**Self-loading tugger train**

**Who needs it and why**
- Assembly plants move parts in box carts on tugger trains. Drivers push each cart on and off by hand, which is slow and strains backs.
- We want a driverless tractor with a trailer that takes carts from the floor beside it and sets them down again. A person must be able to take over and drive from a cab.

**Goals**
- Two carts on board, 500 kg payload in each. The carts are supplied with the train.
- Fetch a cart standing up to 400 mm from the trailer's side, and have it secured on board within 30 s.
- Cruise at 1.5 m/s, loaded.
- A second loaded trailer can be hitched behind.
- One 8 h shift per charge with one trailer: driving half the time, 12 cart moves an hour.

**Must fit**
- Plant boxes, 940 x 650 mm; box and lid weigh 25 kg.
- Cart underside 235 mm above the floor, as in the existing fleet.
- Aisles: train no wider than 1,600 mm running straight; trailer's outer wheels within a 3.5 m turning radius.
- Stops and doors: train no longer than 7.5 m, no higher than 2.5 m in any state.
- Floor: empty train no heavier than 2,800 kg.
- 24 V on board, to suit the plant's chargers.

**Environment and standards**
- Indoors, level concrete, dust and splashes: IP54.
- Driverless truck safety to ISO 3691-4. People walk beside the train.

**Business**
- 40 trains a year.
- Factory cost aim: €70,000 a train, with tooling written off over three years.
- We are an industrial truck builder with our own fabrication, machining, paint and assembly shops. Outside suppliers offer castings, forgings, mouldings, printed parts, gears, heat treatment, hydraulics and electronics.

# The design

**What the loads come to**

A cart of 36 kg, its 25 kg box and 500 kg payload make 561 kg, or 5.5 kN. I estimate the trailer at 1,360 kg, its ballast at 200 kg, the tractor at 1,050 kg and two carts at 72 kg: 2,682 kg empty and about 3,730 kg loaded.

The hard case is a cart at full reach beside a standing trailer. Travelling loads are milder.

**Getting carts on board**

| Question | Option | Result |
|---|---|---|
| Bays | Two one-cart trailers | About 7.9 m of train, even with 1.2 m bays; too long |
| | **One trailer, two carts in line** | 6.46 m |
| Cart direction | Long side across the trailer | About 1.71 m wide; too wide |
| | **Long side along the trailer** | 1.42 m |
| Reach | One sliding stage | A 980 mm rail runs out only 650 mm |
| | **Two stages** | 1,300 mm; a 400 mm gap needs about 1,220 |
| Lift | A lift under each fork | Fork structure already fills the height from 57 to 227 mm |
| | **Raise the whole frame** | Four rams serve both forks and give travel clearance |
| Steering | Front wheels only | Outer radius about 5.4 m |
| | **Both ends, opposed** | About 3.1 m |

The carts come in from the floor, so no beam may cross the open side. The frame is a C: two end modules joined by one back beam. Its lower part is a 140 x 250 x 6 tube. A cart at full reach twists it with 5.5 kN x 1.98 m = 10.9 kN m. The nearer end takes 69%, so shear is 7.5 kN m / (2 x 134 x 244 x 6) = 19 MPa.

**Not tipping over**

At full reach the cart's centre is 945 mm outside the open-side wheel line: 561 x 0.945 = 530 kg m. The trailer and its ballast resist with an estimated 1,360 x 0.49 + 200 x 1.13 = 890 kg m. One cart is safe by about 1.68, against 1.26 without ballast; two would tip it. Ballast for two would weigh at least 350 kg and break the 2,800 kg limit. Instead, each fork drive runs outward only while the other pair's home switch is closed.

**Telescopic forks**

Each pair has two tines. Each tine has fixed cheeks, a middle rail and a top rail under a deck. The decks measure 540 mm over a pair and enter a 560 mm opening between the cart's castor frames.

- **Arm root:** two 12 mm cheeks, 114 mm deep. 2.75 kN x 1.84 m / 52,000 mm³ = 97 MPa. The tine's own weight adds about 0.85 kN m, which makes 114 MPa, before the notch effect of the R25 corner. I estimate 235 MPa there; its fatigue life has to be worked out, then tested.
- **Rollers:** the outer fixed pair carries 2.75 x 1,158 / 286 = 11.1 kN, and about 12.5 kN with the rails' own weight, or 6.2 kN per 30 mm cam follower. The tracks are therefore hardened and ground. The followers' supplier has yet to confirm that load.
- **Side play:** bronze pads screw through the cheeks and are set to 0.1 mm.
- **Drive:** a 50 N m worm gearmotor turns two pinions of 24 mm pitch radius: 2.08 kN on the racks. Rolling drag at an assumed 0.02 is about 1.2 kN, leaving 0.9 kN for starting and for drawing the cart up out of the forks' sag. Leaf chains move the top rail twice as far, at 300 mm/s.
- **Locks:** four bolts rise 30 mm in front of the carts.

**Lift and wheels in one post**

Each corner post holds an 80 mm ram sleeve in two bushes. The wheel fork's kingpin turns inside it on taper roller bearings. Four 40 mm bores at 20 mm/s need 4 x 1,257 x 20 = 6 l/min. One 1.2 kW pack and a gear flow divider feed them, which avoids four synchronised screw jacks.

With one full cart fully out and the other on board, the nearest ram carries about 10.8 kN, or 86 bar, and up to 11.8 kN, or 94 bar, with ballast, against 100 bar rated. The masses are estimates, but the pack gives up to 160 bar. A holding valve and pressure sensor per ram keep the frame level and weigh the cart.

**Steering from the drawbar**

The drawbar turns a lever at the front. Track rods steer the wheels, and a torsion tube behind the back beam turns the rear lever the opposite way. At 35° of lever the inner wheel stands at 42°: the outer wheel runs 1,520 / tan 42° + 1,050 = 2,740 mm beside the turning centre and 1,520 mm along from it, a radius of 3.1 m. Welded stops take the drawbar's torque at full lock.

**The tractor**

- **Traction:** 210 N m on a 125 mm radius gives 1.68 kN. Rolling resistance at 2%, with 200 kg of ballast in each trailer, is 0.73 kN with one trailer and 1.26 kN with two.
- **Steering:** 35 N m through 132/18 teeth gives about 240 N m after losses. Turning the wheel on the spot needs about 0.7 x 5.2 kN x 40 mm = 146 N m.
- **Battery:** 24 V x 400 Ah = 9.6 kWh. A shift takes about 1.6 kW x 4 h of driving plus 1.2 kWh of electronics: 7.6 kWh.

**Pieces at 40 trains a year**

| Family | Material | Process and what it asks |
|---|---|---|
| Frame, forks, levers | S355 | Laser or saw, then weld; flat blanks |
| Ballast | S235 | Sawn from flat bar, then welded on |
| Post barrels | S355 | Turned with 0.3 mm stock a side, bored after welding |
| Middle rails | 42CrMo4 | Milled in one set-up, tracks induction-hardened and ground |
| Racks; pinions | C45; 42CrMo4 | Toothed bar; hobbed |
| Ram sleeves; cylinders | S355, chromed; C45, honed | Turned |
| Pads, sheaves | Phosphor bronze | Turned |
| Tractor chassis and cab | S235 | Laser, bend, roll, weld |
| Wheel guards | Stainless 304 | Laser, bend or roll |
| Control box | PA12 | Powder printed |

The cost aim rules out dedicated tools. A box mould at perhaps €12,000 would add €100 to each of 120 boxes before any plastic is shot. Both end modules share most of their pieces.

Wheels, bearings, drives, power pack, valves, batteries, scanners and castors are bought.

**Cables and hoses**

They run mostly inside the beams, through grommets; the hoses in there bend at 75 mm radius. The trailer has its own 120 Ah battery, so only data and the two-channel stop loop follow the drawbar. The trailer has six stop buttons in that loop. Five face the bay, the back and the tractor; the sixth stands on the rear guard at the open corner, within reach from behind and from the open side.

**Building and servicing**

Weld the posts and bore their seats, then weld the frame, ballast included, and paint it. Push the wheel units in from below and add the cylinders from above. Fit hoses and steering, then the fork modules, shimmed level. Add guards and mast, then couple the tractor. Screwed covers open the beams. The traction battery leaves through a cab doorway once the seat is out.

**Check against the brief**

| Target | Verdict |
|---|---|
| Two carts, 500 kg each | Missed: the nearest wheel stands over its rating at full reach. Beam tube and arm root stay below yield by calculation, one pair out at a time; the root's fatigue life and the rollers' rating are open |
| 400 mm gap | Met: 480 mm |
| 30 s | Met by calculation: sink 4, out 4.3, lift 4, in 4.3, lock 1 = 18 s |
| 1.5 m/s | Met: 1.7 m/s |
| Second trailer | Jaw, socket and pull provided; towing to be tested |
| 8 h shift | Tractor met by estimate; trailer battery to be tested |
| Boxes; 235 mm underside | Met: the cart is 960 x 670 mm, its underside at 235 mm; lowered decks stand at 228 mm |
| Width 1,600 mm | Met: 1,420 mm, from camera to steering guard |
| Radius 3.5 m | Met: 3.1 m |
| Length 7.5 m; height 2.5 m | Met with one trailer: 6.46 m; 2.22 m raised. A second makes 10.9 m; the buyer must say whether the limit covers that |
| Mass 2,800 kg | To be weighed: an estimated 2,682 kg, ballast included |
| Driverless, or driven from the cab | Scanners, computer, seat, wheel and pedals fitted; driverless running to be tested |
| 24 V | Met: both batteries are 24 V |
| IP54; ISO 3691-4 | To be tested; first the back beam's hatches and battery opening and the end beams' covers need seals, which aren't in the model yet |
| 40 a year | No piece needs a mould or press tool; shop hours per train have to be worked out |
| €70,000 | Not costed; shared end pieces, one pump and no moulds serve it |

**Trade-offs and open points**

- The decks have 7 mm under a cart, so loading places must be level within about 3 mm across the track. The buyer hasn't confirmed such floors; on rougher ones the decks would have to sink lower.
- The forks sag: a full cart leaves the floor only after an estimated 40 mm of lift.
- The trailer carries 200 kg of ballast. Without it, the frame would rise off its back rams at an estimated 600 kg gross, close above 561. The sensors refuse more than 580. A person of 100 kg on the outer edge of a cart that is out counts as 100 x 1.28 / 0.945 = 135 kg and could bring it to 715, so two steel bars of 100 kg are welded low on the back beam's outer face. They raise the limit to 600 + 200 x 1.13 / 0.945 = 839 kg.
- With a full cart fully out, the nearest wheel stands under about 985 kg, or 1,170 kg if the other bay holds a full cart too; the ballast can add up to half its own weight, 100 kg. The wheel's rating is 900 kg, so the need for 500 kg in each cart is missed. Either the supplier approves 1,170 + 100 = 1,270 kg standing, or a stronger wheel has to be worked out, with its bearings and its room in the fork. The model doesn't have one.
- The outer wheels stand about 3° off true rolling at full lock. Lowering the frame adds about 2° of toe.

design.py (build123d, millimetres) builds the pieces and their assembly, and ends with product, the parts list, where each made piece names the folder of its shop programs. Its other words: bodies: what moves as one, the first standing still; joins: how the copies of a body hold; joints: a tree, each at 0 in the pose drawn; stops: copies that meet at the end of a range; loops: pins that close a linkage; couples: gears, screws, belts and cables; rolls: how it runs on the floor; cables: drawn only; order: each copy with the way it comes from, and how far; show: about six seconds of the product at work; along: threaded on before the wire is fixed; carries: the load of its use; yearly: how many are made in a year; spec: the ratings, loads, sizes and flows of such a product; drives: what moves each axis; tools: tool points with their payload. Part 1 of 7:

FILE: design.py
"""Self-loading tugger train: a C-frame trailer with four steered wheels and two pairs of telescopic forks, its tractor and two trolleys.

x runs from the trailer's open side to its back beam, y toward the tractor. On an end module, y runs from the axle toward the bay.
"""

import math

from build123d import *


# Axes
TRACK = 1050
WHEELBASE = 3040
LIFT_STROKE = 80
LIFTED = 7  # the tines just bear on the trolley; all heights on the frame hold for this
LOCK_ANGLE = 35
STAGE_STROKE = 650
BOLT_STROKE = 30

# Metric threads
PITCH = {3: 0.5, 4: 0.7, 5: 0.8, 6: 1, 8: 1.25, 10: 1.5, 12: 1.75, 16: 2}
CLEAR = {3: 3.4, 4: 4.5, 5: 5.5, 6: 6.6, 8: 9, 10: 11, 12: 13.5, 16: 17.5}
FINE = 1.5
G14 = 13.157  # G1/4 port, ISO 228
G14_PITCH = 1.337

# Cut edges that a hand meets are broken before welding and coating: large pieces with a hand bevelling tool at the bench, small ones in the tumbler
EDGE_BREAK, OPENING_D = 0.3, 30  # smaller holes lie under screws and fittings

# Wheel and fork
WHEEL_D, TYRE_W, TYRE_NOTCHES = 365, 112, 28
AXLE_Z = WHEEL_D / 2
RIM_SEAT, RIM_D, HUB_W = 204, 238, 110
BEARING_BORE, BEARING_D, BEARING_W = 35, 72, 17  # 6207
AXLE_THREAD, AXLE_END = 30, 13
FORK_IN, CHEEK_T, FORK_L, FORK_FOOT = 168, 15, 170, 122
FORK_OUT = FORK_IN + 2 * CHEEK_T
CROWN_Z, CROWN_T, CROWN_R = 452, 12, 8
FORK_WEB_Z, FORK_WEB_T = 397, 10
ARM_Y = 104  # the steering arm
GUARD_R, GUARD_T, GUARD_FOOT = 213, 2, 120
GUARD_IN = FORK_IN - 2 * GUARD_T
FLAP_W, FLAP_T, FLAP_SCREW_Z, FLAP_SCREWS = 190, 4, 140, 126
HAT_W, HAT_H, HAT_TOP = 76, 28, 380
HAT_SCREWS = [(y, z) for y in (-49, 49) for z in (205, 355)]

# Kingpin and lift ram
KINGPIN_D, KINGPIN_NECK, KINGPIN_END, KINGPIN_FILLET = 40, 50, 14, 1
KINGPIN_SPIGOT, SPIGOT_BEAD = 40, 5  # welded to crown and web, 55 apart: 540 N m gives 25 MPa in each bead
TAPER_D, TAPER_W, CUP_W = 68, 19, 14.5  # 32008
CUP_SEAT = TAPER_D - 0.04  # P7
LOW_CUP_Z, HIGH_CUP_Z = 496, 572
RAM_D, RAM_Z0, RAM_Z1, RAM_THREAD = 80, 468, 695, 72
LIFT_BORE, LIFT_FLOOR, CYLINDER_TOP, CYLINDER_FLANGE_Z = 40, 620, 741, 726
SEAL_BORE, KEEPER_H, KEEPER_PLAY = 30, 8, 0.12  # the keeper swells by a third of its play as it is pressed on
PISTON_NECK, PISTON_FLOAT, PORT_DEPTH, BURST_VALVE_L = 33, 0.2, 30, 16
PISTON_FOOT_D, PISTON_FOOT_H, OIL_WAY_D = 20, 10, 6
PISTON_SEAL_Z = LIFT_FLOOR + LIFTED + PISTON_FOOT_H + KEEPER_H
RAM_BUSH_D, BUSH_L, RAM_BUSH_TOP = 85, 40, 637
BARREL_D, BARREL_SPIGOT, SCRAPER_D, SCRAPER_H = 100, 96, 88, 7
SEAT_STOCK = 0.3  # a side, left in the posts' bush seats until they are welded

# End modules
POST_W, POST_L, POST_Z0, POST_Z1, POST_PLATE_T, HEAD_T = 110, 140, 512, 762, 8, 12
HEAD_Z = POST_Z1 - HEAD_T
POST_MID = (POST_Z0 + HEAD_Z) / 2
HEAD_SCREWS = [(x, y) for x in (-42, 42) for y in (-47, 47)]
BEAM_Y0, BEAM_Y1, BEAM_Z0, BEAM_Z1, CAP_T = 80, 180, 532, 752, 8
BEAM_WALL, TUBE_WALL, POST_WALL, CENTRE_WALL, DRAWBAR_WALL, MAST_WALL, RELAY_WALL = 8, 6, 4, 5, 4, 3, 5
BEAM_END = TRACK / 2 + POST_W / 2
BAY = WHEELBASE - 2 * BEAM_Y1
GUIDE_SCREWS = [(60, -64), (60, 64)]
TAB_X, TAB_Y, TAB_Z, TAB_W, TAB_T = -566, 140, 492, 32, 8
RED_T, RED_SCREWS, POST_VENT = 6, [(36, -31), (36, 31)], (29, -101)
HOSE_X, HOSE_Z, PORT_THREAD = 290, 672, 18
PORT_L, ELBOW_Y, ELBOW_L = 34, 135, 50  # inside the beam
HAND_HOLES, HAND_HOLE_D, COVER_Z, COVER_T, BUTTON_X = (-285, -90, 285), 92, 650, 3, -315
COVER_SCREWS = [(x, z) for x in (-340, -180, 180, 340) for z in (-64, 64)]
SOCKET_AT, SOCKET_SCREWS, SOCKET_H, TRACTOR_SOCKET_AT = (205, 706), 90, 50, (-205, 540)
COUPLER_AT, BLANK_SCREWS = (-90, 640), [(-180, 611), (-180, 633)]
BOOT_Z, BOOT_R, BOOT_BEND, BOOT_D, CUFF_D, CUFF_L = 776, 60, 80, 64, 21, 18
BOOT_TURNS = (-15, -100, 195, -80)
CENTRE_W, CENTRE_L, PIVOT_Y, PIVOT_D, THRUST_T = 90, 120, 10, 50, 3
PIVOT_TUBE_D, PIVOT_BUSH_D = 70, 55
CENTRE_FACE = BEAM_Y0 - CENTRE_L
JAW_Z, JAW_GAP, JAW_T, JAW_PIN_Y = 652, 66, 20, -175
JAW_SCREWS = [(x, z) for x in (-27, 27) for z in (-52, 20)]
PIN_TAIL, PIN_FLOAT = 23, 0.5

# Steering
LEVER_Z, LEVER_T = 437, 15
TRACK_PIN_X, TRACK_PIN_Y, CROSS_PIN_Y = 36, 118, -56
STOP_X, STOP_Y, STOP_T = 115, 148, 20  # takes 2800 N m from the drawbar, which is all that the tractor's grip gives
PIVOT_NUT_D, PIVOT_GRUB_Z = 74, 13
EYE_D, EYE_L, EYE_X, EYE_Y, EYE_BORE = 40, 50, 51, -115, 20
EYE_Z = LEVER_Z + LEVER_T / 2
ROD_D, ROD_END_H, BALL_W, ROD_SET_BACK = 20, 54, 16, 36
SHORT_SPACER, LONG_SPACER, STUD_HOLE = 12, 30, 12.2
HEXAGON_W, HEXAGON_L, HEXAGON_BORE = 30, 8, 20.25
LEVER_BALL = (TRACK_PIN_X, TRACK_PIN_Y, LEVER_Z + LEVER_T + SHORT_SPACER + BALL_W / 2)
FORK_BALL = (TRACK / 2, ARM_Y, CROWN_Z + CROWN_T + SHORT_SPACER + BALL_W / 2)
CROSS_Z = LEVER_Z + LEVER_T + LONG_SPACER + BALL_W / 2
DRAWBAR_L, DRAWBAR_W, DRAWBAR_H, TOW_EYE_OUT, PLUG_L = 1065, 60, 40, 62, 40
LUG_T, DROOP, RISE = 20, 12, 40  # let go, the drawbar hangs 12 degrees down, clear of the floor; lifted, it stops at 40
HEAD_Y, LUG_NECK = 66, 25  # lifted at full lock, the drawbar takes the cross rod between its hinge and its head
LUG_X = EYE_X + EYE_L / 2 + 0.5 + LUG_T / 2

# Back beam
BACK_X0, BACK_X1, WEB_T, WEB_Z = 430, 580, 5, 400
BACK_MID = (BACK_X0 + BACK_X1) / 2
OUTER_WEB_T = 8  # the units in the beam screw into it
BACK_FACE = BACK_X1 - WEB_T + OUTER_WEB_T
TUBE_Z0, TUBE_Z1, TUBE_L, CORNER_PLATE_T = 182, 432, 2490, 12
BALLAST_T, BALLAST_H, BALLAST_L, BALLAST_Y, BALLAST_Z = 60, 180, 1180, 610, 292  # two bars of 100 kg; they hold the frame down if a person stands on a trolley that is out
FLANGE_T = 10
BEAM_HOLE, LANE_HOLE, CARRIER_HOLE = 50, 70, 62  # ways for hoses and cables
TUBE_HOLES = (-400, -260, 0, 1000)  # for hoses and cables
HATCHES, HATCH_W, HATCH_H, HATCH_Z = (0, -800), 500, 240, 590
HATCH_SCREWS = [(y, z) for y in (-230, 0, 230) for z in (-132, 132)]
BLOCK_H, BLOCK_BOLTS, BLOCK_Y, BLOCK_PAD_T = 49.2, 137, -20, 15  # UCP208, on the back posts beside the pendant levers
RELAY_D, RELAY_TUBE_D, RELAY_TUBE_END = 40, 80, 30
RELAY_X, RELAY_Z = BEAM_END + BLOCK_PAD_T + BLOCK_H, 622
RELAY_SEAT = RELAY_D - 0.02
PENDANT_Y, PENDANT_T, RELAY_HUB_L = -62, 12, 36
PENDANT_BALL = (RELAY_X, PENDANT_Y - PENDANT_T - SHORT_SPACER - BALL_W / 2, CROSS_Z)
GRUBS, GRUB_Z = (-60, 60), 22
RELAY_PIN_Y, RELAY_PIN_D, RELAY_PIN_L = PENDANT_Y - PENDANT_T - RELAY_HUB_L / 2, 12, 55

# Guards and mast
SHEET_T, GUARD_TOP, END_GUARD_Z, END_GUARD_X, END_GUARD_L = 4, 1000, 795, -14, 1184
END_GUARD_BOLTS, END_GUARD_BOLT_Y = (-335, 0, 335), 150
CORNER_SCREW_X, CORNER_SCREW_Y, CORNER_SCREW_Z = 500, 1150, (840, 965)
BACK_GUARD_Z, BACK_SCREW_Z, BACK_SCREWS = 718, 731, (120, 660, 1200)
LIFTING_HOLES, SPARE_HOLE_Y, REFLECTOR_AT = (205, 1010), 45, (1318, 912)
SHIELD_X, SHIELD_Y, GRID_SCREW_Z, GRID_LEAD = -562, 262, (590, 940), (-470, 640)
BRACKET_X, BRACKET_T, BRACKET_BOLTS, AISLE_SCANNER_AT, SCANNER_LEAD = -534, 8, [(-480, z) for z in (590, 690)], (1170, 119), (-552, 640)
BAY_SCANNER_AT, BAY_BRACKET_H, BAY_LEAD, SOUNDER_AT = (0, 320), 30, (0, 222), (-170, 250)  # on the back tube, between the carriers
BAY_BRACKET_SCREWS = [(x, y) for x in (-86, 86) for y in (-25, 25)]
STOP_BOX_W, STOP_BOX_H, STOP_BOX_LEAD, STOP_GLAND_Z, STOP_GLAND_Y = 68, 54, (-50, 22, 30), 690, 118  # outside the guards
MAST_X, MAST_TOP, MAST_W, MAST_H, BOOM_END = 470, 2142, 80, 50, -690
FOOT_T, FOOT_SCREWS = 10, [(x, y) for x in (-52, 52) for y in (-62, 62)]
CAMERA_X, CAMERA_PLATE_T, CAMERA_SCREWS = -650, 6, [(0, -52), (0, 52)]

# Electrics and hydraulics in the back beam
BATTERY_Y, BATTERY_L, BATTERY_W, BATTERY_TOP, CLAMPS, CLAMP_SCREW_Z = 545, 520, 116, 850, (430, 640), 722
TRAILER_CHARGE_AT = (262, 470)
MASTER_AT, MASTER_SCREWS = (485, -135), 70
BOX_AT, BOX_L, BOX_W, BOX_H = (-122, 595), 200, 150, 50
BOX_SCREWS = [(x, y) for x in (-110, 110) for y in (-50, 50)]
LID_SCREWS = [(x, y) for x in (-92, 92) for y in (-67, 67)]
GASKET_T, LID_GAP = 1.5, 1.2  # squeezed by a fifth
GLANDS, END_GLANDS, GLAND_Z, GLAND_THREAD = [29 * (k - 2.5) for k in range(6)], (-29, 0, 29), 30, 16
BOARD_L, BOARD_W, BOARD_T, BOARD_Z = 174, 120, 1.6, 12
BOARD_HOLES, BOARD_HOLE_D = [(x, y) for x in (-81, 0, 81) for y in (-54, 54)], 3.2
INLET_AT, PLUG_AT = (-72, -53), {"contactor": (-48, -52), "rear driver": (-20, -52), "front forks": (24, -52), "scanner": (59, -52),
                                 "rear forks": (81, -29), "pressure": (81, 4), "bay scanner": (81, 31), "sounder": (69, 52), "power pack": (49, 52), "rear socket": (21, 52),
                                 "front driver": (-20, 52), "front socket": (-56, 52), "camera": (-81, 35), "rear button": (-81, 12), "light grid": (-81, -5)}
DRIVERS, DRIVER_SCREWS = ((85, 535), (85, 650)), 134
CONTACTOR_AT, CONTACTOR_SCREWS = (208, 590), 170
PACK_AT, PACK_SCREWS = (-800, 548), [(x, y) for x in (-40, 40) for y in (-64, 64)]
DIVIDER_AT, DIVIDER_SCREWS, PACK_FOOT_T = (-930, 666), 200, 8
DIVIDER_L, SECTIONS, MANIFOLD_Z = 176, [42 * (k - 1.5) for k in range(4)], (50, 82)
VALVE_Y, SENSOR_Y, OUTLETS, OUTLET_Z = 14, -24, (18, -18), sum(MANIFOLD_Z) / 2
CAVITY_D, CAVITY_PITCH, CAVITY_DEPTH = 19.05, 25.4 / 16, 28  # SAE 08 valve cavity, 3/4-16 UNF
VALVE_PLUG, SENSOR_H, HOSE_END_L, STUD_DEPTH = (26, 27), 36, 45, 14
HOSE_D, HOSE_BEND = 10, 75
PUMP_PORT, FEED_Z, BANJO_H, UNION_SEAT = (-10, 52), 29, 18, 14
PIPE_D, PIPE_WALL, PIPE_LEG = 8, 1, 60  # DIN 2353, series L
PIPE_R = (DIVIDER_AT[1] - PACK_AT[1] - PUMP_PORT[1] - BANJO_H) / 2
PIPE_BACK = PACK_AT[0] - PUMP_PORT[0] - DIVIDER_AT[0] - DIVIDER_L / 2

# Telescopic forks
PAIR_Y, TINE_Y = 500, 180
RAIL_X, RAIL_L, RAIL_Z, RAIL_H, RAIL_T, RAIL_GAP, CORE_H = -130, 980, 174, 100, 25, 25, 30
RAIL_FRONT, RAIL_BACK = RAIL_X - RAIL_L / 2, RAIL_X + RAIL_L / 2
ROLLER_D, ROLLER_W, ROLLER_STUD, ROLLER_STUD_L = 30, 14, 12, 25  # KRV30
GROOVE_Z, GROOVE_W, GROOVE_DEPTH = 25, 30.2, 14
RAIL_SCREWS, RAIL_COUNTERBORE = (-300, 40, 340), (14, 9)
SHEAVE_X, SHEAVE_R, SHEAVE_PIN_D, SHEAVE_PIN_L, CHAIN_Y = 450, 36, 12, 70, 6
SHEAVE_PIN_GROUND, CHAIN_Z = SHEAVE_PIN_D + 0.03, RAIL_Z - SHEAVE_R
TINE_IN, TINE_T = RAIL_GAP / 2 + RAIL_T + 1.7, 12
BASE_Z0, BASE_Z1, BASE_ROLLERS, SWITCHES = 57, 171, (-598, -312), (-278, 350)
BASE_ROOT_R = 25  # where a cheek's arm meets its upright
DECK_Z, DECK_T, DECK_W, TOP_CHEEK_Z, TOP_ROLLERS = 227, 8, 180, 181, (52, 338)  # 228 carrying height when lowered; 10 of play to each bogie of a trolley
DECK_NECK, DECK_TAPER, NOSE_L, NOSE_W, NOSE_ANGLE = 110, 250, 36, 56, 25
# A greased bronze pad beside each roller runs on the track's floor. It is set to 0.1 of play, which keeps the roller's head 0.4 clear and the tips within 2.5 of their line
PAD_D, PAD_PLAY, PAD_STUD_L, PAD_SLOT, PAD_SLOT_DEPTH = 28, 0.1, 24, 2.5, 3
PAD_H = TINE_IN - (RAIL_GAP / 2 + RAIL_T - GROOVE_DEPTH) - PAD_PLAY
BASE_PADS, TOP_PADS = (-566, -344), (84, 264)
RAIL_STOP_T, RAIL_STOP_SCREW = 8, (22, 4)
LINK_SLOT, LINK_DEPTH, LINK_PIN_D, LINK_PIN_L, LINK_PIN_IN = 3, 10, 3.5, 8, 4.5  # for the inner end link of a 9.525 leaf chain, laced 2 x 2
CLIP_GROOVE_D, CLIP_T, PIN_ACCESS_D = 2.3, 0.6, 8  # DIN 6799
LUG_L, LUG_Z = 28, RAIL_Z + SHEAVE_R
TIE_X, TIE_L, TIE_Z, TOP_LUGS = -500, 50, 68, (-595, 295)
ANCHOR_Y, ANCHOR_SCREWS, TENSION_X, TENSIONER_L = 5.5, 30, 376, 48
BACK_STOP_X, BACK_STOP_W, BACK_STOP_L, BACK_STOP_SCREWS = 190, 40, 470, 44
MODULE, PINION_TEETH, BACKLASH = 2, 24, 0.1
RACK_PITCH, RACK_W, RACK_L, RACK_SCREW_X, RACK_SCREW_Y, RACK_GAPS = math.pi * MODULE, 20, 850, 410, 18, 122
RACK_Y = (RAIL_GAP + RACK_W) / 2
PINION_X = RAIL_X - 48.5 * RACK_PITCH
PINION_Z = RAIL_Z - RAIL_H / 2 - RACK_W + MODULE - MODULE * PINION_TEETH / 2
SHAFT_D, PINION_W, PINION_HUB, PINION_HUB_D, MOTOR_PIN_Y = 20, 24, 20, 34, 55
PINION_Y = TINE_Y - TINE_IN + 1.8
PINION_PIN_Y = PINION_Y + PINION_W + PINION_HUB / 2
OUT = (32 * RACK_PITCH, 0)
# Shims behind each carrier and over its tails level the tines: 0.05 between the rows of bolts is 1 mm at the tips. The floor at a loading place is level within 3 mm across the track
SHIM_T, SHIM_H, TAIL_SHIM_W, TAIL_SHIM_SCREWS = 2, 60, 110, 70
CARRIER_T, CARRIER_PAD_T, CARRIER_TOP, CARRIER_CABLE_Z = 15, 20, 400, 300
CARRIER_X = BACK_X0 + WEB_T - CARRIER_PAD_T - SHIM_T - CARRIER_T
CARRIER_ROWS, CARRIER_BOLT_Y = (235, 360), 105
CARRIER_BOLTS = [(s * y, z) for s in (-1, 1) for y, z in (*[(CARRIER_BOLT_Y, z) for z in CARRIER_ROWS], (TINE_Y, CARRIER_ROWS[1]))]
BUFFER_Z, STOP_SLEEVE_D, STOP_SLEEVE_L = 204, 14, 18
BRIDGE_X, BRIDGE_T = -480, 8
# The gearmotor hangs on the cross shaft, and an arm with a rubber bush takes its torque: 250 N at 50 N m
MOTOR_FLANGE_Y, MOTOR_FLANGE_R, MOTOR_SCREWS = 47, 40, [(x, z) for x in (-21, 21) for z in (-21, 21)]
TORQUE_ARM_L, TORQUE_ARM_T, TORQUE_BAR_D, TORQUE_PIN_D, TORQUE_BUSH_D, TORQUE_BUSH_L = 200, 8, 25, 12, 26, 18
BOLT_X, BOLT_Y, BOLT_D, ACTUATOR_Z, ACTUATOR_LEAD_Z = -535, 65, 20, 157, 112
HEIGHT_SENSOR_D, HEIGHT_SENSOR_TOP = 18, 20
JUNCTION_Z, JUNCTION_SCREWS = 225, 140

# Trolleys
TROLLEY_L, TROLLEY_W, TROLLEY_Z, TROLLEY_TUBE, TROLLEY_WALL = 960, 670, 235, 30, 2
TROLLEY_SIDE_L, TROLLEY_SIDES = 700, (-320, -150, 150, 320)  # the sides lie on the bogies, so that the tines pass under them
CASTOR_D, CASTOR_H, CASTOR_TRAIL, CASTOR_PLATE = 160, 195, 50, (110, 140)
CASTOR_SEAT_T, CASTOR_BOLTS = 12, [(x, y) for x in (-40, 40) for y in (-52.5, 52.5)]
CASTOR_X, CASTOR_Y = (TROLLEY_W - CASTOR_PLATE[0]) / 2 - TROLLEY_TUBE, (TROLLEY_L - CASTOR_PLATE[1]) / 2 - TROLLEY_TUBE
CASTORS = [(x, y) for x in (-CASTOR_X, CASTOR_X) for y in (-CASTOR_Y, CASTOR_Y)]
CASTOR_TURNS, BRAKED, BRAKE_RIVET = (0, 0, 0, 0, 150, 140, 230, 170), (1, 2, 5, 6), (30, -30)
STOWED_X, WAITING_X = -170, -1385
BIN_L, BIN_W, BIN_FLOOR, BIN_TOP, BIN_RIB = 940, 650, 325, 890, 20

TRACTOR_W, HITCH_Y, HITCH_BALL_W = 860, -90, 31
TRACTOR_IN = TRACTOR_W - 2 * CHEEK_T
JAW_SHANK, DRAWBAR_SHANK = JAW_GAP + 2 * JAW_T + PIN_FLOAT, 2 * LUG_X + LUG_T + PIN_FLOAT  # their nuts seat on the pins' shoulders
BOSS_GAP, BOSS_H, HITCH_SWING = 34, 10, 14  # the ball rests on the lower boss; the eye swings 14 degrees between them
HITCH_JAW_Z = (-HITCH_BALL_W / 2 - BOSS_H, BOSS_GAP - HITCH_BALL_W / 2 + BOSS_H)
HITCH_SHANK, CLIP_PIN_D, CLIP_WIRE, CLIP_L, KNOB_Z = BOSS_GAP + 2 * (BOSS_H + JAW_T), 20, 4, 78, 50
SILL_Z, WAIST_Z, DECK_TOP, STEP_Z, SEAT_Z = 80, 640, 733, 230, 560
REAR_T, BULKHEAD_T, BULKHEADS = 20, 8, (500, 860, 1430)
NOSE_Y, NOSE_CENTRE, BUMPER_Z, DASH_Z, DASH_T = BULKHEADS[2] + BULKHEAD_T, 1500, 230, 1030, 5
FASCIA, FASCIA_FOOT = 1225, 880  # the knees pass under it: 735 from the backrest to the front bulkhead
WELL_Y = (BULKHEADS[0] + BULKHEAD_T + BULKHEADS[1]) / 2
REAR_AXLE_Y, REAR_WHEEL_X = 280, TRACTOR_IN / 2 - GUARD_IN / 2
DRIVE_Y, DRIVE_WHEEL_D, DRIVE_DECK_Z, DRIVE_DECK_T = 1660, 250, 370, 20
SLEW_BORE, SLEW_D, SLEW_H, SLEW_IN, SLEW_OUT, SLEW_SCREWS = 200, 380, 40, 120, 175, 6
SLEW_SPIGOT, MOTOR_SPIGOT, GEARBOX_SPIGOT_H, SPIGOT_PLAY, SLEW_PLAY = 310, 66, 26, 0.05, 0.2  # these set the steering gears' centres
STEER_MODULE, RING_TEETH, STEER_TEETH, STEER_BACKLASH, RING_Z, RING_T = 3, 132, 18, 0.15, 308, 20
STEER_X, STEER_SCREW_R, WHEEL_STUD_R = -STEER_MODULE * (RING_TEETH + STEER_TEETH) / 2, 52, 45
GEAR_GUARD_SCREWS, CHARGE_AT, CHARGE_HOLE = [(x, y) for x in (-333, 333) for y in (DRIVE_Y - 150, DRIVE_Y + 30)], (205, 540), 32
HOOP_D, HOOP_WALL, HOOP_R, HOOP_TOP, HOOPS, CAB_FOOT_T = 50, 4, 100, 1660, (570, 1195), 8
HOOP_X, CAB_T, CAB_BOLT_X = (TRACTOR_W - HOOP_D) / 2, 3, -50
TRACTION_BATTERY_W, TRACTION_BATTERY_L, TRACTION_BATTERY_H, GUIDE_X = 630, 300, 430, 200
HINGE_D, HINGE_Z, DOOR_Z0, DOOR_Z1, DOOR_W = 20, (850, 1440), 660, 1555, 640
HANDLE_AT, PULL_AT, HANDLE_SCREWS, MAGNET_Z = (612, 1130), (450, 705), 100, (900, 1400)
LATCH_AT, LATCH_L, LATCH_SCREWS, LATCH_STROKE, LATCH_BAR, LATCH_GRIP_X = (554, 705), 56, 32, 14, 12, 10
LATCH_Z, KEEPER_T = (HINGE_D - CAB_T) / 2 + 0.5, 5
PANE_Z, PILLAR_Y, CAB_CABLE_HOLE = 760, 145, 12
DECK_SCREWS, SEAT_SCREWS, SEAT_BOLTS = (-300, 0, 300), (-280, 280), [(x, y) for x in (-140, 140) for y in (610, 790)]
INVERTERS, COMPUTER_AT, INVERTER_SCREWS = ((-105, 530), (105, 530)), (0, 330), 150
SCANNER_X, SCANNER_Z, SCANNER_SCREWS = 355, 155, 70
HORN_AT, DASH_STOPS = (200, 180), [(s * 370, 1310) for s in (-1, 1)]  # these buttons stand outside, ahead of the windscreen
COWL_LUG_Y, COWL_LUG_H = NOSE_Y + 32, 40
DASH_SCREWS, WAIST_SCREW_Z, SEAT_SCREW_Z = [(x, BULKHEADS[2] - 28) for x in (-300, 0, 300)], 615, SEAT_Z - 25
COLUMN_AT, SCREEN_AT, STOP_AT, PEDALS, FITTING_SCREWS = (0, 955), (225, 955), (-250, 955), ((120, 1330), (-10, 1330)), 90
LANE_X, HIGH_LANE, LOW_LANE, FRONT_LANE, RISER_Y, SEAT_LEAD_Y, SCANNER_LEAD_Z = 362, 470, 150, 500, 1365, 660, 130  # the ways of the cables
BEACON_AT, WIPER_AT, MIRROR_AT = (0, HOOP_TOP), (325, 930), (375, 1500)
BEACON_SCREWS, WIPER_H, GLASS_T = [(s * FITTING_SCREWS / 2, -24) for s in (-1, 1)], 42, 4
LAMP_AT, LAMP_SCREWS, WINDOW_CLAMP_AT, WIPER_LEAD, CAPS_AT = (-85, HOOP_TOP - 24), 26, (-234, 877), (275, 880), (240, 1645)


# Sketches and features that many pieces share

LOW = (Align.CENTER, Align.CENTER, Align.MIN)
HIGH = (Align.CENTER, Align.CENTER, Align.MAX)
TURNS = {"+z": (0, 0, 0), "-z": (180, 0, 0), "+x": (0, 90, 0), "-x": (0, -90, 0), "+y": (-90, 0, 0), "-y": (90, 0, 0)}


def at(x=0, y=0, z=0, way="+z"):
    """A place whose z axis points that way."""
    return Location((x, y, z), TURNS[way])


def xz(y):
    """The plane at y, with x and z as its axes; it faces -y."""
    return Plane.XZ.offset(-y)


def outline(*corners):
    """A face through corners (u, v) or (u, v, radius)."""
    points, turns, edges = [Vector(c[:2]) for c in corners], [], []
    for k, (p, corner) in enumerate(zip(points, corners)):
        r = corner[2] if len(corner) > 2 else 0
        a, b = (points[k - 1] - p).normalized(), (points[(k + 1) % len(points)] - p).normalized()
        half = math.radians(a.get_angle(b)) / 2
        turns.append((p + a * r / math.tan(half), p + (a + b).normalized() * (r / math.sin(half) - r), p + b * r / math.tan(half)) if r else (p,))
    for turn, after in zip(turns, turns[1:] + turns[:1]):
        if len(turn) > 1:
            edges.append(Edge.make_three_point_arc(*turn))
        if (after[0] - turn[-1]).length > 1e-6:
            edges.append(Edge.make_line(turn[-1], after[0]))
    face = Face(Wire(edges))
    return face if face.normal_at().Z > 0 else -face


def even(*corners):
    """An outline that is the same on both sides of u = 0, from the corners of one side."""
    return outline(*corners, *[(-c[0], *c[1:]) for c in reversed(corners)])


def panel(u0, u1, v0, v1, radius=0):
    return outline((u0, v0, radius), (u1, v0, radius), (u1, v1, radius), (u0, v1, radius))


def folded(t, radius, *points):
    """The section of a sheet with that inside radius; the points are one face, and the metal lies to their left."""
    points = [Vector(p) for p in points]
    ways = [(b - a).normalized() for a, b in zip(points, points[1:])]
    face, back = [], []
    for k, p in enumerate(points):
        a, b = ways[max(k - 1, 0)], ways[min(k, len(ways) - 1)]
        q = p + Vector(-a.Y - b.Y, a.X + b.X) * (t / (1 + a.dot(b)))
        near, far = (0, 0) if k in (0, len(ways)) else (radius + t, radius) if a.cross(b).Z > 0 else (radius, radius + t)
        face.append((p.X, p.Y, near))
        back.append((q.X, q.Y, far))
    return outline(*face, *reversed(back))


def section(*corners):
    """Half the section of a round piece, through corners (diameter, z) or (diameter, z, chamfer)."""
    points, cut = [Vector(c[0] / 2, c[1]) for c in corners], []
    for k, (p, corner) in enumerate(zip(points, corners)):
        beside = (points[k - 1], points[(k + 1) % len(points)])
        cut += [p + (q - p).normalized() * corner[2] for q in beside] if len(corner) > 2 else [p]
    return Plane.XZ * outline(*[(p.X, p.Y) for p in cut])


def ring(bore, d, length, chamfer=0.5):
    return section((bore, 0, chamfer), (d, 0, chamfer), (d, length, chamfer), (bore, length, chamfer))


def box_tube(w, h, wall):
    """The section of a cold-formed hollow bar, EN 10219."""
    return panel(-w / 2, w / 2, -h / 2, h / 2, 2 * wall) - panel(wall - w / 2, w / 2 - wall, wall - h / 2, h / 2 - wall, wall)


def spur_gear(module, teeth, backlash):
    """Involute teeth at 20 degrees, the first on the x axis."""
    pressure = math.radians(20)
    pitch = module * teeth / 2
    base, root, tip = pitch * math.cos(pressure), pitch - 1.25 * module, pitch + module
    involute = lambda a: math.tan(a) - a
    half = lambda r: (math.pi * module - 2 * backlash) / (4 * pitch) + involute(pressure) - involute(math.acos(min(base / r, 1)))
    polar = lambda r, a: Vector(r * math.cos(a), r * math.sin(a))
    start, step, edges = max(base, root), 2 * math.pi / teeth, []
    radii = [start + (tip - start) * f for f in (0, 0.4, 1)]
    for k in range(teeth):
        a = k * step
        edges += [Edge.make_three_point_arc(*[polar(r, a + s * half(r)) for r in radii]) for s in (-1, 1)]
        edges.append(Edge.make_three_point_arc(*[polar(tip, a + s * half(tip)) for s in (-1, 0, 1)]))
        edges.append(Edge.make_three_point_arc(polar(root, a + half(root)), polar(root, a + step / 2), polar(root, a + step - half(root))))
        if start > root:
            edges += [Edge.make_line(polar(root, a + s * half(root)), polar(start, a + s * half(root))) for s in (-1, 1)]
    return Face(Wire(edges))


def circle_of(radius, count, first=0):
    return [(radius * math.cos(a), radius * math.sin(a)) for a in (math.radians(first + 360 * k / count) for k in range(count))]


def pair(apart, about=(0, 0), upright=False):
    return [(about[0] + s * apart / 2 * (not upright), about[1] + s * apart / 2 * upright) for s in (-1, 1)]


def moved(points, about):
    return [(about[0] + u, about[1] + v) for u, v in points]


def holes(plane, points, d, depth=None):
    with Locations(*[plane.location * Pos(*p) for p in points]):
        Hole(d / 2, depth)


def blind_threads(plane, points, d, depth):
    """Tapped holes, drilled three pitches deeper than their thread."""
    holes(plane, points, d, depth)
    holes(plane, points, round(d - PITCH[d] + 0.01, 1), depth + 3 * PITCH[d])


def break_edges(sheet, t, holes_over=OPENING_D):
    """Chamfers the outline and the openings of a sheet of that thickness, on both of its faces."""
    broad = [f for f in sheet.faces() if 2 * f.area > t * sum(e.length for e in f.edges())]
    rims = [e for f in broad for e in f.edges() if not e.is_closed or 2 * e.radius > holes_over]
    chamfer([e for e in rims if rims.count(e) == 1], EDGE_BREAK)


def break_ends(bar, axis):
    """Chamfers both sawn ends of a bar or tube that lies along that axis."""
    ends = bar.faces().sort_by(axis)
    chamfer([*ends[0].edges(), *ends[-1].edges()], EDGE_BREAK)


# Standard fasteners

HEADS = {  # across, high, key
    "ISO4762": {3: (5.5, 3, 2.5), 4: (7, 4, 3), 5: (8.5, 5, 4), 6: (10, 6, 5), 8: (13, 8, 6), 10: (16, 10, 8)},
    "ISO7380": {5: (9.5, 2.75, 3), 6: (10.5, 3.3, 4), 8: (14, 4.4, 5)},
    "ISO10642": {6: (13.44, 3.72, 4), 8: (17.92, 4.96, 5)},
    "ISO4017": {8: (13, 5.3, 0), 10: (16, 6.4, 0), 12: (18, 7.5, 0), 16: (24, 10, 0)},
}


def make_screw(standard, d, length):
    across, high, key = HEADS[standard][d]
    head = {
        "ISO4762": [(d, 0), (across, 0), (across, high, high / 10), (0, high)],
        "ISO7380": [(d, 0), (across, 0), (across, 0.15 * high), (0.88 * across, 0.45 * high), (0.68 * across, 0.8 * high), (0.44 * across, high), (0, high)],
        "ISO10642": [(d, -high), (across, 0), (0, 0)],
        "ISO4017": [(d, 0), (0, 0)],
    }[standard]
    with BuildPart() as screw:
        revolve(section((0, -length), (d, -length, 0.6), *head), Axis.Z)
        with BuildSketch(Plane.XY.offset(head[-1][1])):
            RegularPolygon((key or across) / 2, 6, major_radius=False)
        extrude(amount=-0.55 * high if key else high, mode=Mode.SUBTRACT if key else Mode.ADD)
    return screw.part


def make_set_screw(d, length):
    with BuildPart() as screw:
        revolve(section((0, -length), (d, -length, 0.6), (d, 0), (0, 0)), Axis.Z)
        with BuildSketch():
            RegularPolygon(d / 4, 6, major_radius=False)
        extrude(amount=-0.39 * d, mode=Mode.SUBTRACT)
    return screw.part


def make_stud(d, length):
    with BuildPart() as stud:
        revolve(section((0, -length), (d, -length, 0.6), (d, 0), (0, 0)), Axis.Z)
    return stud.part


def make_tapping_screw(d, length):
    with BuildPart() as screw:
        revolve(section((0, -length), (1, -length), (d, 0.8 * d - length), (d, 0), (1.9 * d, 0), (1.9 * d, 0.48 * d), (1.27 * d, 0.83 * d), (0, 0.83 * d)), Axis.Z)
        with Locations((0, 0, 0.83 * d)):
            Box(0.9 * d, 0.2 * d, 0.6 * d, mode=Mode.SUBTRACT)
            Box(0.2 * d, 0.9 * d, 0.6 * d, mode=Mode.SUBTRACT)
    return screw.part


def make_nut(d, across, high, collar=0):
    with BuildPart() as nut:
        with BuildSketch():
            RegularPolygon(across / 2, 6, major_radius=False)
        extrude(amount=high)
        if collar:
            Cylinder(0.46 * across, high + collar, align=LOW)
        Hole(d / 2)
    return nut.part


def make_slotted_nut(d, outside, high):
    with BuildPart() as nut:
        revolve(section((d, 0), (outside, 0, 1), (outside, high, 1), (d, high)), Axis.Z)
        with PolarLocations(outside / 2, 4):
            Box(4, 5, 3 * high, mode=Mode.SUBTRACT)
    return nut.part


def make_pin(d, length):
    with BuildPart() as pin:
        revolve(section((0, 0), (d, 0, d / 10), (d, length, d / 10), (0, length)), Axis.Z)
    return pin.part


def make_washer(bore, d, t):
    with BuildPart() as washer:
        Cylinder(d / 2, t, align=LOW)
        Hole(bore / 2)
    return washer.part


def make_grommet(hole, wall, lip=4):
    """The wall lies under z = 0."""
    bore, rim = hole - 6, hole + 2 * lip
    with BuildPart() as grommet:
        revolve(section((bore, 2, 1), (rim, 2, 1), (rim, 0), (hole, 0), (hole, -wall), (rim, -wall), (rim, -wall - 2, 1), (bore, -wall - 2, 1)), Axis.Z)
    return grommet.part


def make_bush(bore, d, length, flange=0):
    with BuildPart() as bush:
        revolve(ring(bore, d, length, 0.3), Axis.Z)
        if flange:
            revolve(section((bore, 0), (flange, 0), (flange, 1.5), (bore, 1.5)), Axis.Z)
    return bush.part


# Wheel unit: the origin is on the floor under the kingpin

def make_tyre():
    half = TYRE_W / 2
    with BuildPart() as tyre:
        side = [(RIM_SEAT / 2, 48), (RIM_D / 2 + 1, 48), (RIM_D / 2 + 4, half), (AXLE_Z - 38, half), (AXLE_Z - 34, half - 2), (AXLE_Z, half - 5, 9)]
        revolve(Plane.XZ * outline(*side, *[(c[0], -c[1], *c[2:]) for c in reversed(side)]), Axis.Z)
        with Locations((0, 0, -half), (0, 0, half)), PolarLocations(AXLE_Z, TYRE_NOTCHES, 180 / TYRE_NOTCHES):
            Box(30, 9, 50, mode=Mode.SUBTRACT)
    return tyre.part


def make_rim():
    half, seat = HUB_W / 2, HUB_W / 2 - BEARING_W
    side = [(64, seat), (BEARING_D - 0.03, seat), (BEARING_D - 0.03, half, 0.5), (92, half, 1), (96, 6), (186, 6), (192, 44), (206, 54), (RIM_D, 54, 2), (RIM_D, 48), (RIM_SEAT, 48)]
    with BuildPart() as rim:
        revolve(section(*side, *[(c[0], -c[1], *c[2:]) for c in reversed(side)]), Axis.Z)
    return rim.part


def make_wheel_bearing_inner():
    with BuildPart() as inner:
        revolve(section((BEARING_BORE, 0, 1), (47, 0), (47, 4), (56, 4), (56, 13), (47, 13), (47, BEARING_W), (BEARING_BORE, BEARING_W, 1)), Axis.Z)
    return inner.part


def make_wheel_bearing_outer():
    with BuildPart() as outer:
        revolve(section((47.2, 1), (61, 1), (61, 0), (BEARING_D, 0, 1), (BEARING_D, BEARING_W, 1), (61, BEARING_W), (61, 16), (47.2, 16), (47.2, 13.1), (56.1, 13.1), (56.1, 3.9), (47.2, 3.9)), Axis.Z)
    return outer.part


def make_hub_spacer():
    with BuildPart() as spacer:
        revolve(ring(BEARING_BORE + 0.3, 44, HUB_W - 2 * BEARING_W), Axis.Z)
    return spacer.part


def make_axle_spacer():
    with BuildPart() as spacer:
        revolve(ring(BEARING_BORE + 0.3, 44, (GUARD_IN - HUB_W) / 2), Axis.Z)
    return spacer.part


def make_axle():
    seat, end, d = FORK_OUT / 2 - 5, FORK_OUT / 2 + AXLE_END, BEARING_BORE - 0.02
    with BuildPart() as axle:
        revolve(section((0, -end), (AXLE_THREAD, -end, 1.2), (AXLE_THREAD, -seat), (d, -seat, 1), (d, seat, 1), (AXLE_THREAD, seat), (AXLE_THREAD, end, 1.2), (0, end)), Axis.Z)
    return axle.part


def make_fork_cheek(broken=True):
    with BuildPart() as cheek:
        extrude(Plane.YZ * even((58, FORK_FOOT, 20), (FORK_L / 2, 300, 300), (FORK_L / 2, CROWN_Z)), CHEEK_T / 2, both=True)
        holes(Plane.YZ, [(0, AXLE_Z)], BEARING_BORE + 0.4)
        holes(Plane.YZ, HAT_SCREWS, 5)
        if broken:
            break_edges(cheek, CHEEK_T)
    return cheek.part


def make_fork_crown(rounded=True):
    with BuildPart() as crown:
        extrude(even((FORK_OUT / 2, -FORK_L / 2), (FORK_OUT / 2, FORK_L / 2), (44, FORK_L / 2, 8), (16, ARM_Y + 20, 14)), CROWN_T)
        if rounded:
            top = crown.edges().group_by(Axis.Z)[-1].filter_by(Axis.Y).sort_by(Axis.X)
            fillet([top[0], top[-1]], CROWN_R)
        Hole(KINGPIN_NECK / 2 + 0.2)
        holes(Plane.XY, [(0, ARM_Y)], STUD_HOLE)
    return crown.part


def make_fork_web():
    with BuildPart() as web:
        Box(FORK_IN, 140, FORK_WEB_T, align=LOW)
        Hole(KINGPIN_SPIGOT / 2 + 0.2)
    return web.part


def make_kingpin():
    """Its spigot ends inside the web, and leaves room for a fillet that is laid from below."""
    tip = FORK_WEB_Z + SPIGOT_BEAD
    foot, shoulder, top = FORK_WEB_Z + FORK_WEB_T, LOW_CUP_Z - TAPER_W, HIGH_CUP_Z + TAPER_W + KINGPIN_END
    with BuildPart() as pin:
        revolve(section((0, tip), (KINGPIN_SPIGOT, tip, 1), (KINGPIN_SPIGOT, foot), (KINGPIN_NECK, foot, 1), (KINGPIN_NECK, shoulder, 0.5), (KINGPIN_D, shoulder), (KINGPIN_D, top, 1.2), (0, top)), Axis.Z)
        fillet(pin.edges().filter_by(GeomType.CIRCLE).filter_by_position(Axis.Z, shoulder, shoulder).sort_by(SortBy.RADIUS)[0], KINGPIN_FILLET)
    return pin.part


def make_guard_side(broken=True):
    r = GUARD_R - GUARD_T
    with BuildPart() as side:
        extrude(Plane.YZ * even((r, GUARD_FOOT), (r, AXLE_Z + r, r)), GUARD_T / 2, both=True)
        holes(Plane.YZ, [(0, AXLE_Z)], BEARING_BORE + 0.6)
        if broken:
            break_edges(side, GUARD_T)
    return side.part


def make_guard_hoop(broken=True):
    r = GUARD_R - GUARD_T
    with BuildPart() as hoop:
        extrude(Plane.YZ * folded(GUARD_T, r, (-r, GUARD_FOOT), (-r, AXLE_Z + r), (r, AXLE_Z + r), (r, GUARD_FOOT)), FORK_IN / 2, both=True)
        holes(Plane.XZ, pair(FLAP_SCREWS, (0, FLAP_SCREW_Z)), 3.8)
        if broken:
            break_edges(hoop, GUARD_T)
    return hoop.part


def make_guard_rib():
    with BuildPart() as rib:
        extrude(Plane.XZ * even((80, 0), (80, 13, 3)), 2, both=True)
    return rib.part


def make_flap():
    with BuildPart() as flap:
        extrude(Plane.YZ * folded(FLAP_T, 150, (GUARD_R, FLAP_SCREW_Z + 12), (GUARD_R, 72), (GUARD_R - 30, 16)), FLAP_W / 2, both=True)
        holes(Plane.XZ, pair(FLAP_SCREWS, (0, FLAP_SCREW_Z)), 5.5)
    return flap.part


def make_flap_strip():
    with BuildPart() as strip:
        extrude(panel(-80, 80, -11, 11, 2), GUARD_T)
        holes(Plane.XY, pair(FLAP_SCREWS), 5.5)
    return strip.part


def make_axle_cover():
    w, brim = HAT_W / 2 - GUARD_T, HAT_W / 2 + 19
    with BuildPart() as cover:
        hat = folded(GUARD_T, 2, (0, brim), (0, w), (HAT_H - GUARD_T, w), (HAT_H - GUARD_T, -w), (0, -w), (0, -brim))
        extrude(Plane.XY.offset(FORK_FOOT) * hat, HAT_TOP - FORK_FOOT)
        holes(Plane.YZ, HAT_SCREWS, CLEAR[5])
    return cover.part


# Lift ram: the sleeve stays on the wheel, and oil between cylinder and piston raises the frame

def make_taper_cup():
    with BuildPart() as cup:
        revolve(section((56.5, 0), (TAPER_D, 0, 1), (TAPER_D, CUP_W), (63.6, CUP_W)), Axis.Z)
    return cup.part


def make_taper_cone():
    with BuildPart() as cone:
        revolve(section((KINGPIN_D, 0), (47, 0), (47, 2), (57.4, 2), (63.5, CUP_W), (60, 16.5), (54, 16.5), (54, TAPER_W), (KINGPIN_D, TAPER_W, 1)), Axis.Z)
    return cone.part


def make_kingpin_seal():
    with BuildPart() as seal:
        revolve(section((KINGPIN_NECK, 0), (TAPER_D, 0, 0.5), (TAPER_D, 8), (65, 8), (65, 2), (54, 2), (53, 6), (KINGPIN_NECK, 6)), Axis.Z)
    return seal.part


def make_ram_sleeve():
    d, core = RAM_D - 0.15, RAM_THREAD - 1.6
    with BuildPart() as sleeve:
        revolve(section((CUP_SEAT, RAM_Z0, 0.5), (d, RAM_Z0, 1), (d, RAM_Z1, 1), (RAM_THREAD + 0.6, RAM_Z1), (RAM_THREAD + 0.6, RAM_Z1 - 4), (RAM_THREAD, RAM_Z1 - 4), (RAM_THREAD, RAM_Z1 - 24),
                        (core, RAM_Z1 - 24), (core, HIGH_CUP_Z + 22), (CUP_SEAT, HIGH_CUP_Z + 19), (CUP_SEAT, HIGH_CUP_Z), (61, HIGH_CUP_Z), (61, LOW_CUP_Z), (CUP_SEAT, LOW_CUP_Z)), Axis.Z)
    return sleeve.part


def make_lift_cylinder(bore=LIFT_BORE):
    foot = LIFT_FLOOR - 10
    with BuildPart() as cylinder:
        revolve(section((0, foot), (62, foot, 1), (62, RAM_Z1 - 20), (RAM_THREAD, RAM_Z1 - 20, 1.2), (RAM_THREAD, RAM_Z1), (RAM_D - 1, RAM_Z1, 0.5), (RAM_D - 1, CYLINDER_FLANGE_Z), (88, CYLINDER_FLANGE_Z, 0.5),
                        (88, CYLINDER_TOP, 1), (LIFT_BORE + 2, CYLINDER_TOP), (bore, CYLINDER_TOP - 3), (bore, LIFT_FLOOR), (0, LIFT_FLOOR)), Axis.Z)
        holes(Plane.XY.offset(CYLINDER_TOP), pair(64), 6, 8)  # for a pin spanner
    return cylinder.part


def make_lift_piston():
    """Its neck floats in the head plate, so that it follows the bore; only the bronze keeper and the seal touch that.

    Lowered, it stands on a narrow foot, and the oil passes through the foot's cross hole to 86% of the bore's area."""
    foot, land, top, seat = LIFT_FLOOR + LIFTED, PISTON_SEAL_Z + 8, BOOT_Z + 10, POST_Z1 + PISTON_FLOAT
    with BuildPart() as piston:
        revolve(section((11.8, foot), (PISTON_FOOT_D, foot, 0.5), (PISTON_FOOT_D, foot + PISTON_FOOT_H), (SEAL_BORE, foot + PISTON_FOOT_H, 1),
                        (SEAL_BORE, land), (LIFT_BORE - 0.4, land), (LIFT_BORE - 0.4, land + 6), (LIFT_BORE - 1, land + 7), (LIFT_BORE - 1, HEAD_Z, 0.3),
                        (PISTON_NECK, HEAD_Z), (PISTON_NECK, seat), (AXLE_THREAD, seat), (AXLE_THREAD, top, 1.2), (G14, top), (G14, top - PORT_DEPTH), (11.8, top - PORT_DEPTH)), Axis.Z)
        holes(Plane.YZ, [(0, foot + PISTON_FOOT_H / 2)], OIL_WAY_D)
    return piston.part


def make_burst_valve():
    with BuildPart() as valve:
        revolve(ring(7, G14, BURST_VALVE_L, 0.8), Axis.Z)
        with BuildSketch(Plane.XY.offset(BURST_VALVE_L)):
            RegularPolygon(4, 6, major_radius=False)
        extrude(amount=-5, mode=Mode.SUBTRACT)
    return valve.part


def make_ram_scraper():
    """Its lip is drawn free, 0.5 into the sleeve."""
    with BuildPart() as scraper:
        revolve(section((RAM_D - 1.15, -3), (RAM_D + 1.5, -3), (RAM_D + 4, 0), (SCRAPER_D, 0), (SCRAPER_D, SCRAPER_H, 0.5), (RAM_D + 1.5, SCRAPER_H), (RAM_D + 1.5, 1), (RAM_D - 1.15, -2)), Axis.Z)
    return scraper.part


def make_seal_keeper():
    with BuildPart() as keeper:
        revolve(ring(SEAL_BORE - 0.06, LIFT_BORE - KEEPER_PLAY, KEEPER_H - 0.5), Axis.Z)
    return keeper.part


def make_piston_seal():
    """The lips are drawn free, 0.3 into groove and bore."""
    with BuildPart() as seal:
        revolve(section((SEAL_BORE - 0.6, 0), (33, 0), (35, 3), (37, 0), (LIFT_BORE + 0.6, 0), (LIFT_BORE + 0.6, 2), (LIFT_BORE, 4), (LIFT_BORE, 7), (SEAL_BORE, 7), (SEAL_BORE, 4), (SEAL_BORE - 0.6, 2)), Axis.Z)
    return seal.part


def make_head_plate():
    with BuildPart() as plate:
        extrude(panel(-POST_W / 2, POST_W / 2, BEAM_Y0 - POST_L, BEAM_Y0, 8), HEAD_T)
        Hole(PISTON_NECK / 2 + 0.75)
        with Locations(*[(x, y, HEAD_T) for x, y in HEAD_SCREWS]):
            CounterSinkHole(CLEAR[8] / 2, HEADS["ISO10642"][8][0] / 2, counter_sink_angle=90)
    return plate.part


def make_piston_nut():
    high, mouth = BOOT_Z - POST_Z1 - PISTON_FLOAT, AXLE_THREAD + 0.6
    with BuildPart() as nut:
        revolve(section((mouth, 0), (68, 0, 1), (68, high, 1), (56, high), (56, high + 9, 1), (AXLE_THREAD, high + 9), (AXLE_THREAD, 4), (mouth, 4)), Axis.Z)
        holes(Plane.YZ.offset(34), [(0, 7)], 6, 8)  # for a hook spanner
    return nut.part

def make_hose_nipple(d=G14, across=19, screwed=11):
    with BuildPart() as nipple:
        with BuildSketch():
            RegularPolygon(across / 2, 6, major_radius=False)
        extrude(amount=7)
        revolve(section((0, -screwed), (d, -screwed, 0.8), (d, 0), (15, 0), (15, 19, 1), (0, 19)), Axis.Z)
        Hole(3.5)
    return nipple.part


def along_boot(angle):
    return Pos(BOOT_R, 0, 10) * Rot(0, angle, 0) * Pos(-BOOT_R, 0, 0)


def make_boot():
    folds = 12
    along = [Location(), *[along_boot(BOOT_BEND * k / folds) for k in range(folds + 1)], *[along_boot(BOOT_BEND) * Pos(0, 0, z) for z in (4, CUFF_L)]]
    radii = [BOOT_D / 2, *[BOOT_D / 2 - 1.5 * k + 5 * (k % 2) for k in range(folds + 1)], CUFF_D / 2, CUFF_D / 2]
    with BuildPart() as boot:
        for wall, mode in ((0, Mode.ADD), (4, Mode.SUBTRACT)):
            loft([Face(Wire.make_circle(r - wall, Plane(p))) for p, r in zip(along, radii)], ruled=True, mode=mode)
    return boot.part


def make_boot_clip(d=BOOT_D):
    with BuildPart() as clip:
        revolve(section((d, 0), (d + 1.2, 0), (d + 1.2, 7), (d, 7)), Axis.Z)
        extrude(panel(-d / 2 - 4, -d / 2 - 0.2, -0.08 * d, 0.08 * d, 1), 7)  # the ear
    return clip.part


# End modules

def post_tube(screws, vents=()):
    with BuildPart() as post:
        extrude(Pos(0, BEAM_Y0 - POST_L / 2) * box_tube(POST_W, POST_L, POST_WALL), (HEAD_Z - POST_Z0) / 2 - POST_PLATE_T, both=True)
        holes(Plane.YZ.offset(-POST_W / 2), screws, CLEAR[8], 6)
        if vents:
            holes(Plane.YZ.offset(-POST_W / 2), vents, 6, 6)
    return post.part


def make_open_post():
    return post_tube(GUIDE_SCREWS)


def make_back_post():
    return post_tube(RED_SCREWS, [POST_VENT])


def make_post_plate():
    with BuildPart() as plate:
        extrude(panel(-POST_W / 2, POST_W / 2, BEAM_Y0 - POST_L, BEAM_Y0, 8), POST_PLATE_T)
        Hole(BARREL_SPIGOT / 2 + 0.2)
        holes(Plane.XY, HEAD_SCREWS, 8)
    return plate.part


def make_post_barrel(stock=0):
    low, high, stop = POST_Z0 + POST_PLATE_T, HEAD_Z - POST_PLATE_T, CYLINDER_FLANGE_Z - LIFT_STROKE + LIFTED
    seat, mouth = RAM_BUSH_D - 2 * stock, SCRAPER_D - 2 * stock
    with BuildPart() as barrel:
        revolve(section((seat, POST_Z0 + SCRAPER_H, 0.5 + stock), (mouth, POST_Z0 + SCRAPER_H), (mouth, POST_Z0, 0.5 + stock),
                        (BARREL_SPIGOT, POST_Z0, 0.5), (BARREL_SPIGOT, low), (BARREL_D, low), (BARREL_D, high), (BARREL_SPIGOT, high), (BARREL_SPIGOT, HEAD_Z, 0.5),
                        (90, HEAD_Z, 0.5), (90, stop), (RAM_D + 1, stop), (RAM_D + 1, RAM_BUSH_TOP), (seat, RAM_BUSH_TOP)), Axis.Z)
    return barrel.part


def end_beam(back):
    """back: the sign of x at which the back beam joins."""
    y, z, through = (BEAM_Y0 + BEAM_Y1) / 2, (BEAM_Z0 + BEAM_Z1) / 2, BEAM_WALL + 2
    with BuildPart() as beam:
        extrude(Plane.YZ * Pos(y, z) * box_tube(BEAM_Y1 - BEAM_Y0, BEAM_Z1 - BEAM_Z0, BEAM_WALL), BEAM_END - CAP_T, both=True)
        break_ends(beam, Axis.X)
        holes(Plane.XY.offset(BEAM_Z1), [(back * END_GUARD_X + x, END_GUARD_BOLT_Y) for x in END_GUARD_BOLTS], 8, through)
        holes(xz(BEAM_Y0), [*pair(2 * HOSE_X, (0, HOSE_Z)), COUPLER_AT], PORT_THREAD + 0.5, through)
        holes(xz(BEAM_Y0), [*pair(SOCKET_SCREWS, SOCKET_AT), *BLANK_SCREWS], 6, through)
        holes(xz(BEAM_Y0), [SOCKET_AT], 25, through)
        holes(xz(BEAM_Y1), [(back * BACK_MID, HOSE_Z)], BEAM_HOLE, through)  # hoses and cables pass into the back beam
        holes(xz(BEAM_Y1), [(x, COVER_Z) for x in HAND_HOLES], HAND_HOLE_D, through)  # one behind each hose fitting
        holes(xz(BEAM_Y1), moved(COVER_SCREWS, (0, COVER_Z)), 6, through)
        if back > 0:
            holes(xz(BEAM_Y1), [GRID_LEAD], GLAND_THREAD, through)
        else:
            holes(xz(BEAM_Y1), [(-SCANNER_LEAD[0], SCANNER_LEAD[1])], GLAND_THREAD, through)
            holes(xz(BEAM_Y1), [(-x, z) for x, z in BRACKET_BOLTS], 8, through)
        holes(Plane.XY.offset(BEAM_Z1), [(back * (END_GUARD_X - CORNER_SCREW_X) - STOP_BOX_LEAD[1], STOP_GLAND_Y)], GLAND_THREAD, through)
    return beam.part


def make_rear_beam():
    return end_beam(1)


def make_front_beam():
    return end_beam(-1)


def make_beam_cap():
    with BuildPart() as cap:
        extrude(Plane.YZ * panel(BEAM_Y0, BEAM_Y1, BEAM_Z0, BEAM_Z1 - 2, 2 * BEAM_WALL), CAP_T / 2, both=True)
    return cap.part


def make_beam_tab():
    """Its screw is the origin, and x points up."""
    with BuildPart() as tab:
        extrude(outline((-12, -TAB_W / 2, 4), (BEAM_Z0 - TAB_Z, -TAB_W / 2), (BEAM_Z0 - TAB_Z, TAB_W / 2), (-12, TAB_W / 2, 4)), -TAB_T)
        Hole(4)
    return tab.part


def make_beam_cover(broken=True):
    with BuildPart() as cover:
        extrude(Plane.XZ * panel(-355, 355, -78, 78, 10), -COVER_T)
        holes(Plane.XZ, COVER_SCREWS, CLEAR[6])
        holes(Plane.XZ, [(BUTTON_X, 0)], 22.4)
        if broken:
            break_edges(cover, COVER_T)
    return cover.part


def make_scanner_bracket(broken=True):
    """It hangs from the front beam, and holds the scanner under the forks' level. The beam's face is y = 0."""
    y, z = AISLE_SCANNER_AT[0] - BAY / 2, AISLE_SCANNER_AT[1]
    foot, top = z - 24, BRACKET_BOLTS[1][1] + 30
    with BuildPart() as bracket:
        extrude(Plane.XY.offset(foot) * folded(BRACKET_T, 10, (BRACKET_BOLTS[0][0] + 20, 0), (BRACKET_X, 0), (BRACKET_X, y - 55)), top - foot)
        extrude(Plane.YZ * outline((1, foot - 1), (1, 560), (-25, 560, 10), (y + 55, 515, 30), (y + 55, foot - 1)), BRACKET_X, mode=Mode.SUBTRACT)
        extrude(Plane.YZ * outline((-30, top), (y - 55, 520), (y - 55, top)), BRACKET_X, mode=Mode.SUBTRACT)
        holes(Plane.XZ, BRACKET_BOLTS, CLEAR[8])
        holes(Plane.YZ, pair(SCANNER_SCREWS, (y, z)), CLEAR[6])
        if broken:
            break_edges(bracket, BRACKET_T)
    return bracket.part


def make_bay_bracket():
    """It holds the bay scanner ahead of the carriers, with its plane 350 high, over forks and trolley frames."""
    top = BAY_BRACKET_H - SHEET_T
    with BuildPart() as bracket:
        extrude(Plane.XZ * folded(SHEET_T, 4, (-98, 0), (-58, 0), (-58, top), (58, top), (58, 0), (98, 0)), 38, both=True)
        holes(Plane.XY, [*BAY_BRACKET_SCREWS, *pair(SCANNER_SCREWS)], CLEAR[6])
    return bracket.part


def make_sounder():
    with BuildPart() as sounder:
        extrude(panel(-FITTING_SCREWS / 2 - 9, FITTING_SCREWS / 2 + 9, -12, 12, 6), 4)
        revolve(section((0, 0), (70, 0), (70, 38, 3), (52, 38), (20, 28), (0, 28)), Axis.Z)
        holes(Plane.XY, pair(FITTING_SCREWS), CLEAR[6])
    return sounder.part


def make_stop_box():
    """Its ears lie along x, on the guards' screws."""
    half, spread, (x, y, z) = STOP_BOX_W / 2, CORNER_SCREW_Z[1] - CORNER_SCREW_Z[0], STOP_BOX_LEAD
    room = half - SHEET_T
    with BuildPart() as box:
        extrude(panel(-spread / 2 - 10, spread / 2 + 10, -12, 12, 6), SHEET_T)
        extrude(panel(-half, half, -half, half, 6), STOP_BOX_H)
        with Locations(at(x, y, z, "+x")):
            Cylinder(6, -x - half + 4, align=LOW)  # gland
        extrude(Plane.XY.offset(SHEET_T) * panel(-room, room, -room, room, 2), STOP_BOX_H - 16 - SHEET_T, mode=Mode.SUBTRACT)
        holes(Plane.XY.offset(STOP_BOX_H), [(0, 0)], 22, 16)
        holes(Plane.YZ.offset(x), [(y, z)], 5, -x)
        holes(Plane.XY, pair(spread), CLEAR[6])
    return box.part


def make_hose_elbow():
    """Its swivel nut stands on z = 0, and the hose leaves along x."""
    high, r = ELBOW_Y - BEAM_Y0 - PORT_L + 12, 14
    with BuildPart() as elbow:
        with BuildSketch():
            RegularPolygon(11, 6, major_radius=False)
        extrude(amount=high - r)
        with BuildSketch(Plane.XY.offset(high - r)):
            Circle(5)
        revolve(axis=Axis((r, 0, high - r), (0, 1, 0)), revolution_arc=90)
        with Locations(at(r, 0, high, "+x")):
            Cylinder(8, ELBOW_L - r, align=LOW)
        holes(Plane.XY, [(0, 0)], PORT_THREAD, 12.5)
    return elbow.part


def make_entry_guide():
    with BuildPart() as guide:
        extrude(folded(SHEET_T, 5, (0, 21), (0, 120), (-34, 160), (-34, 190)), (HEAD_Z - POST_Z0) / 2, both=True)
        holes(Plane.YZ, GUIDE_SCREWS, CLEAR[8])
    return guide.part
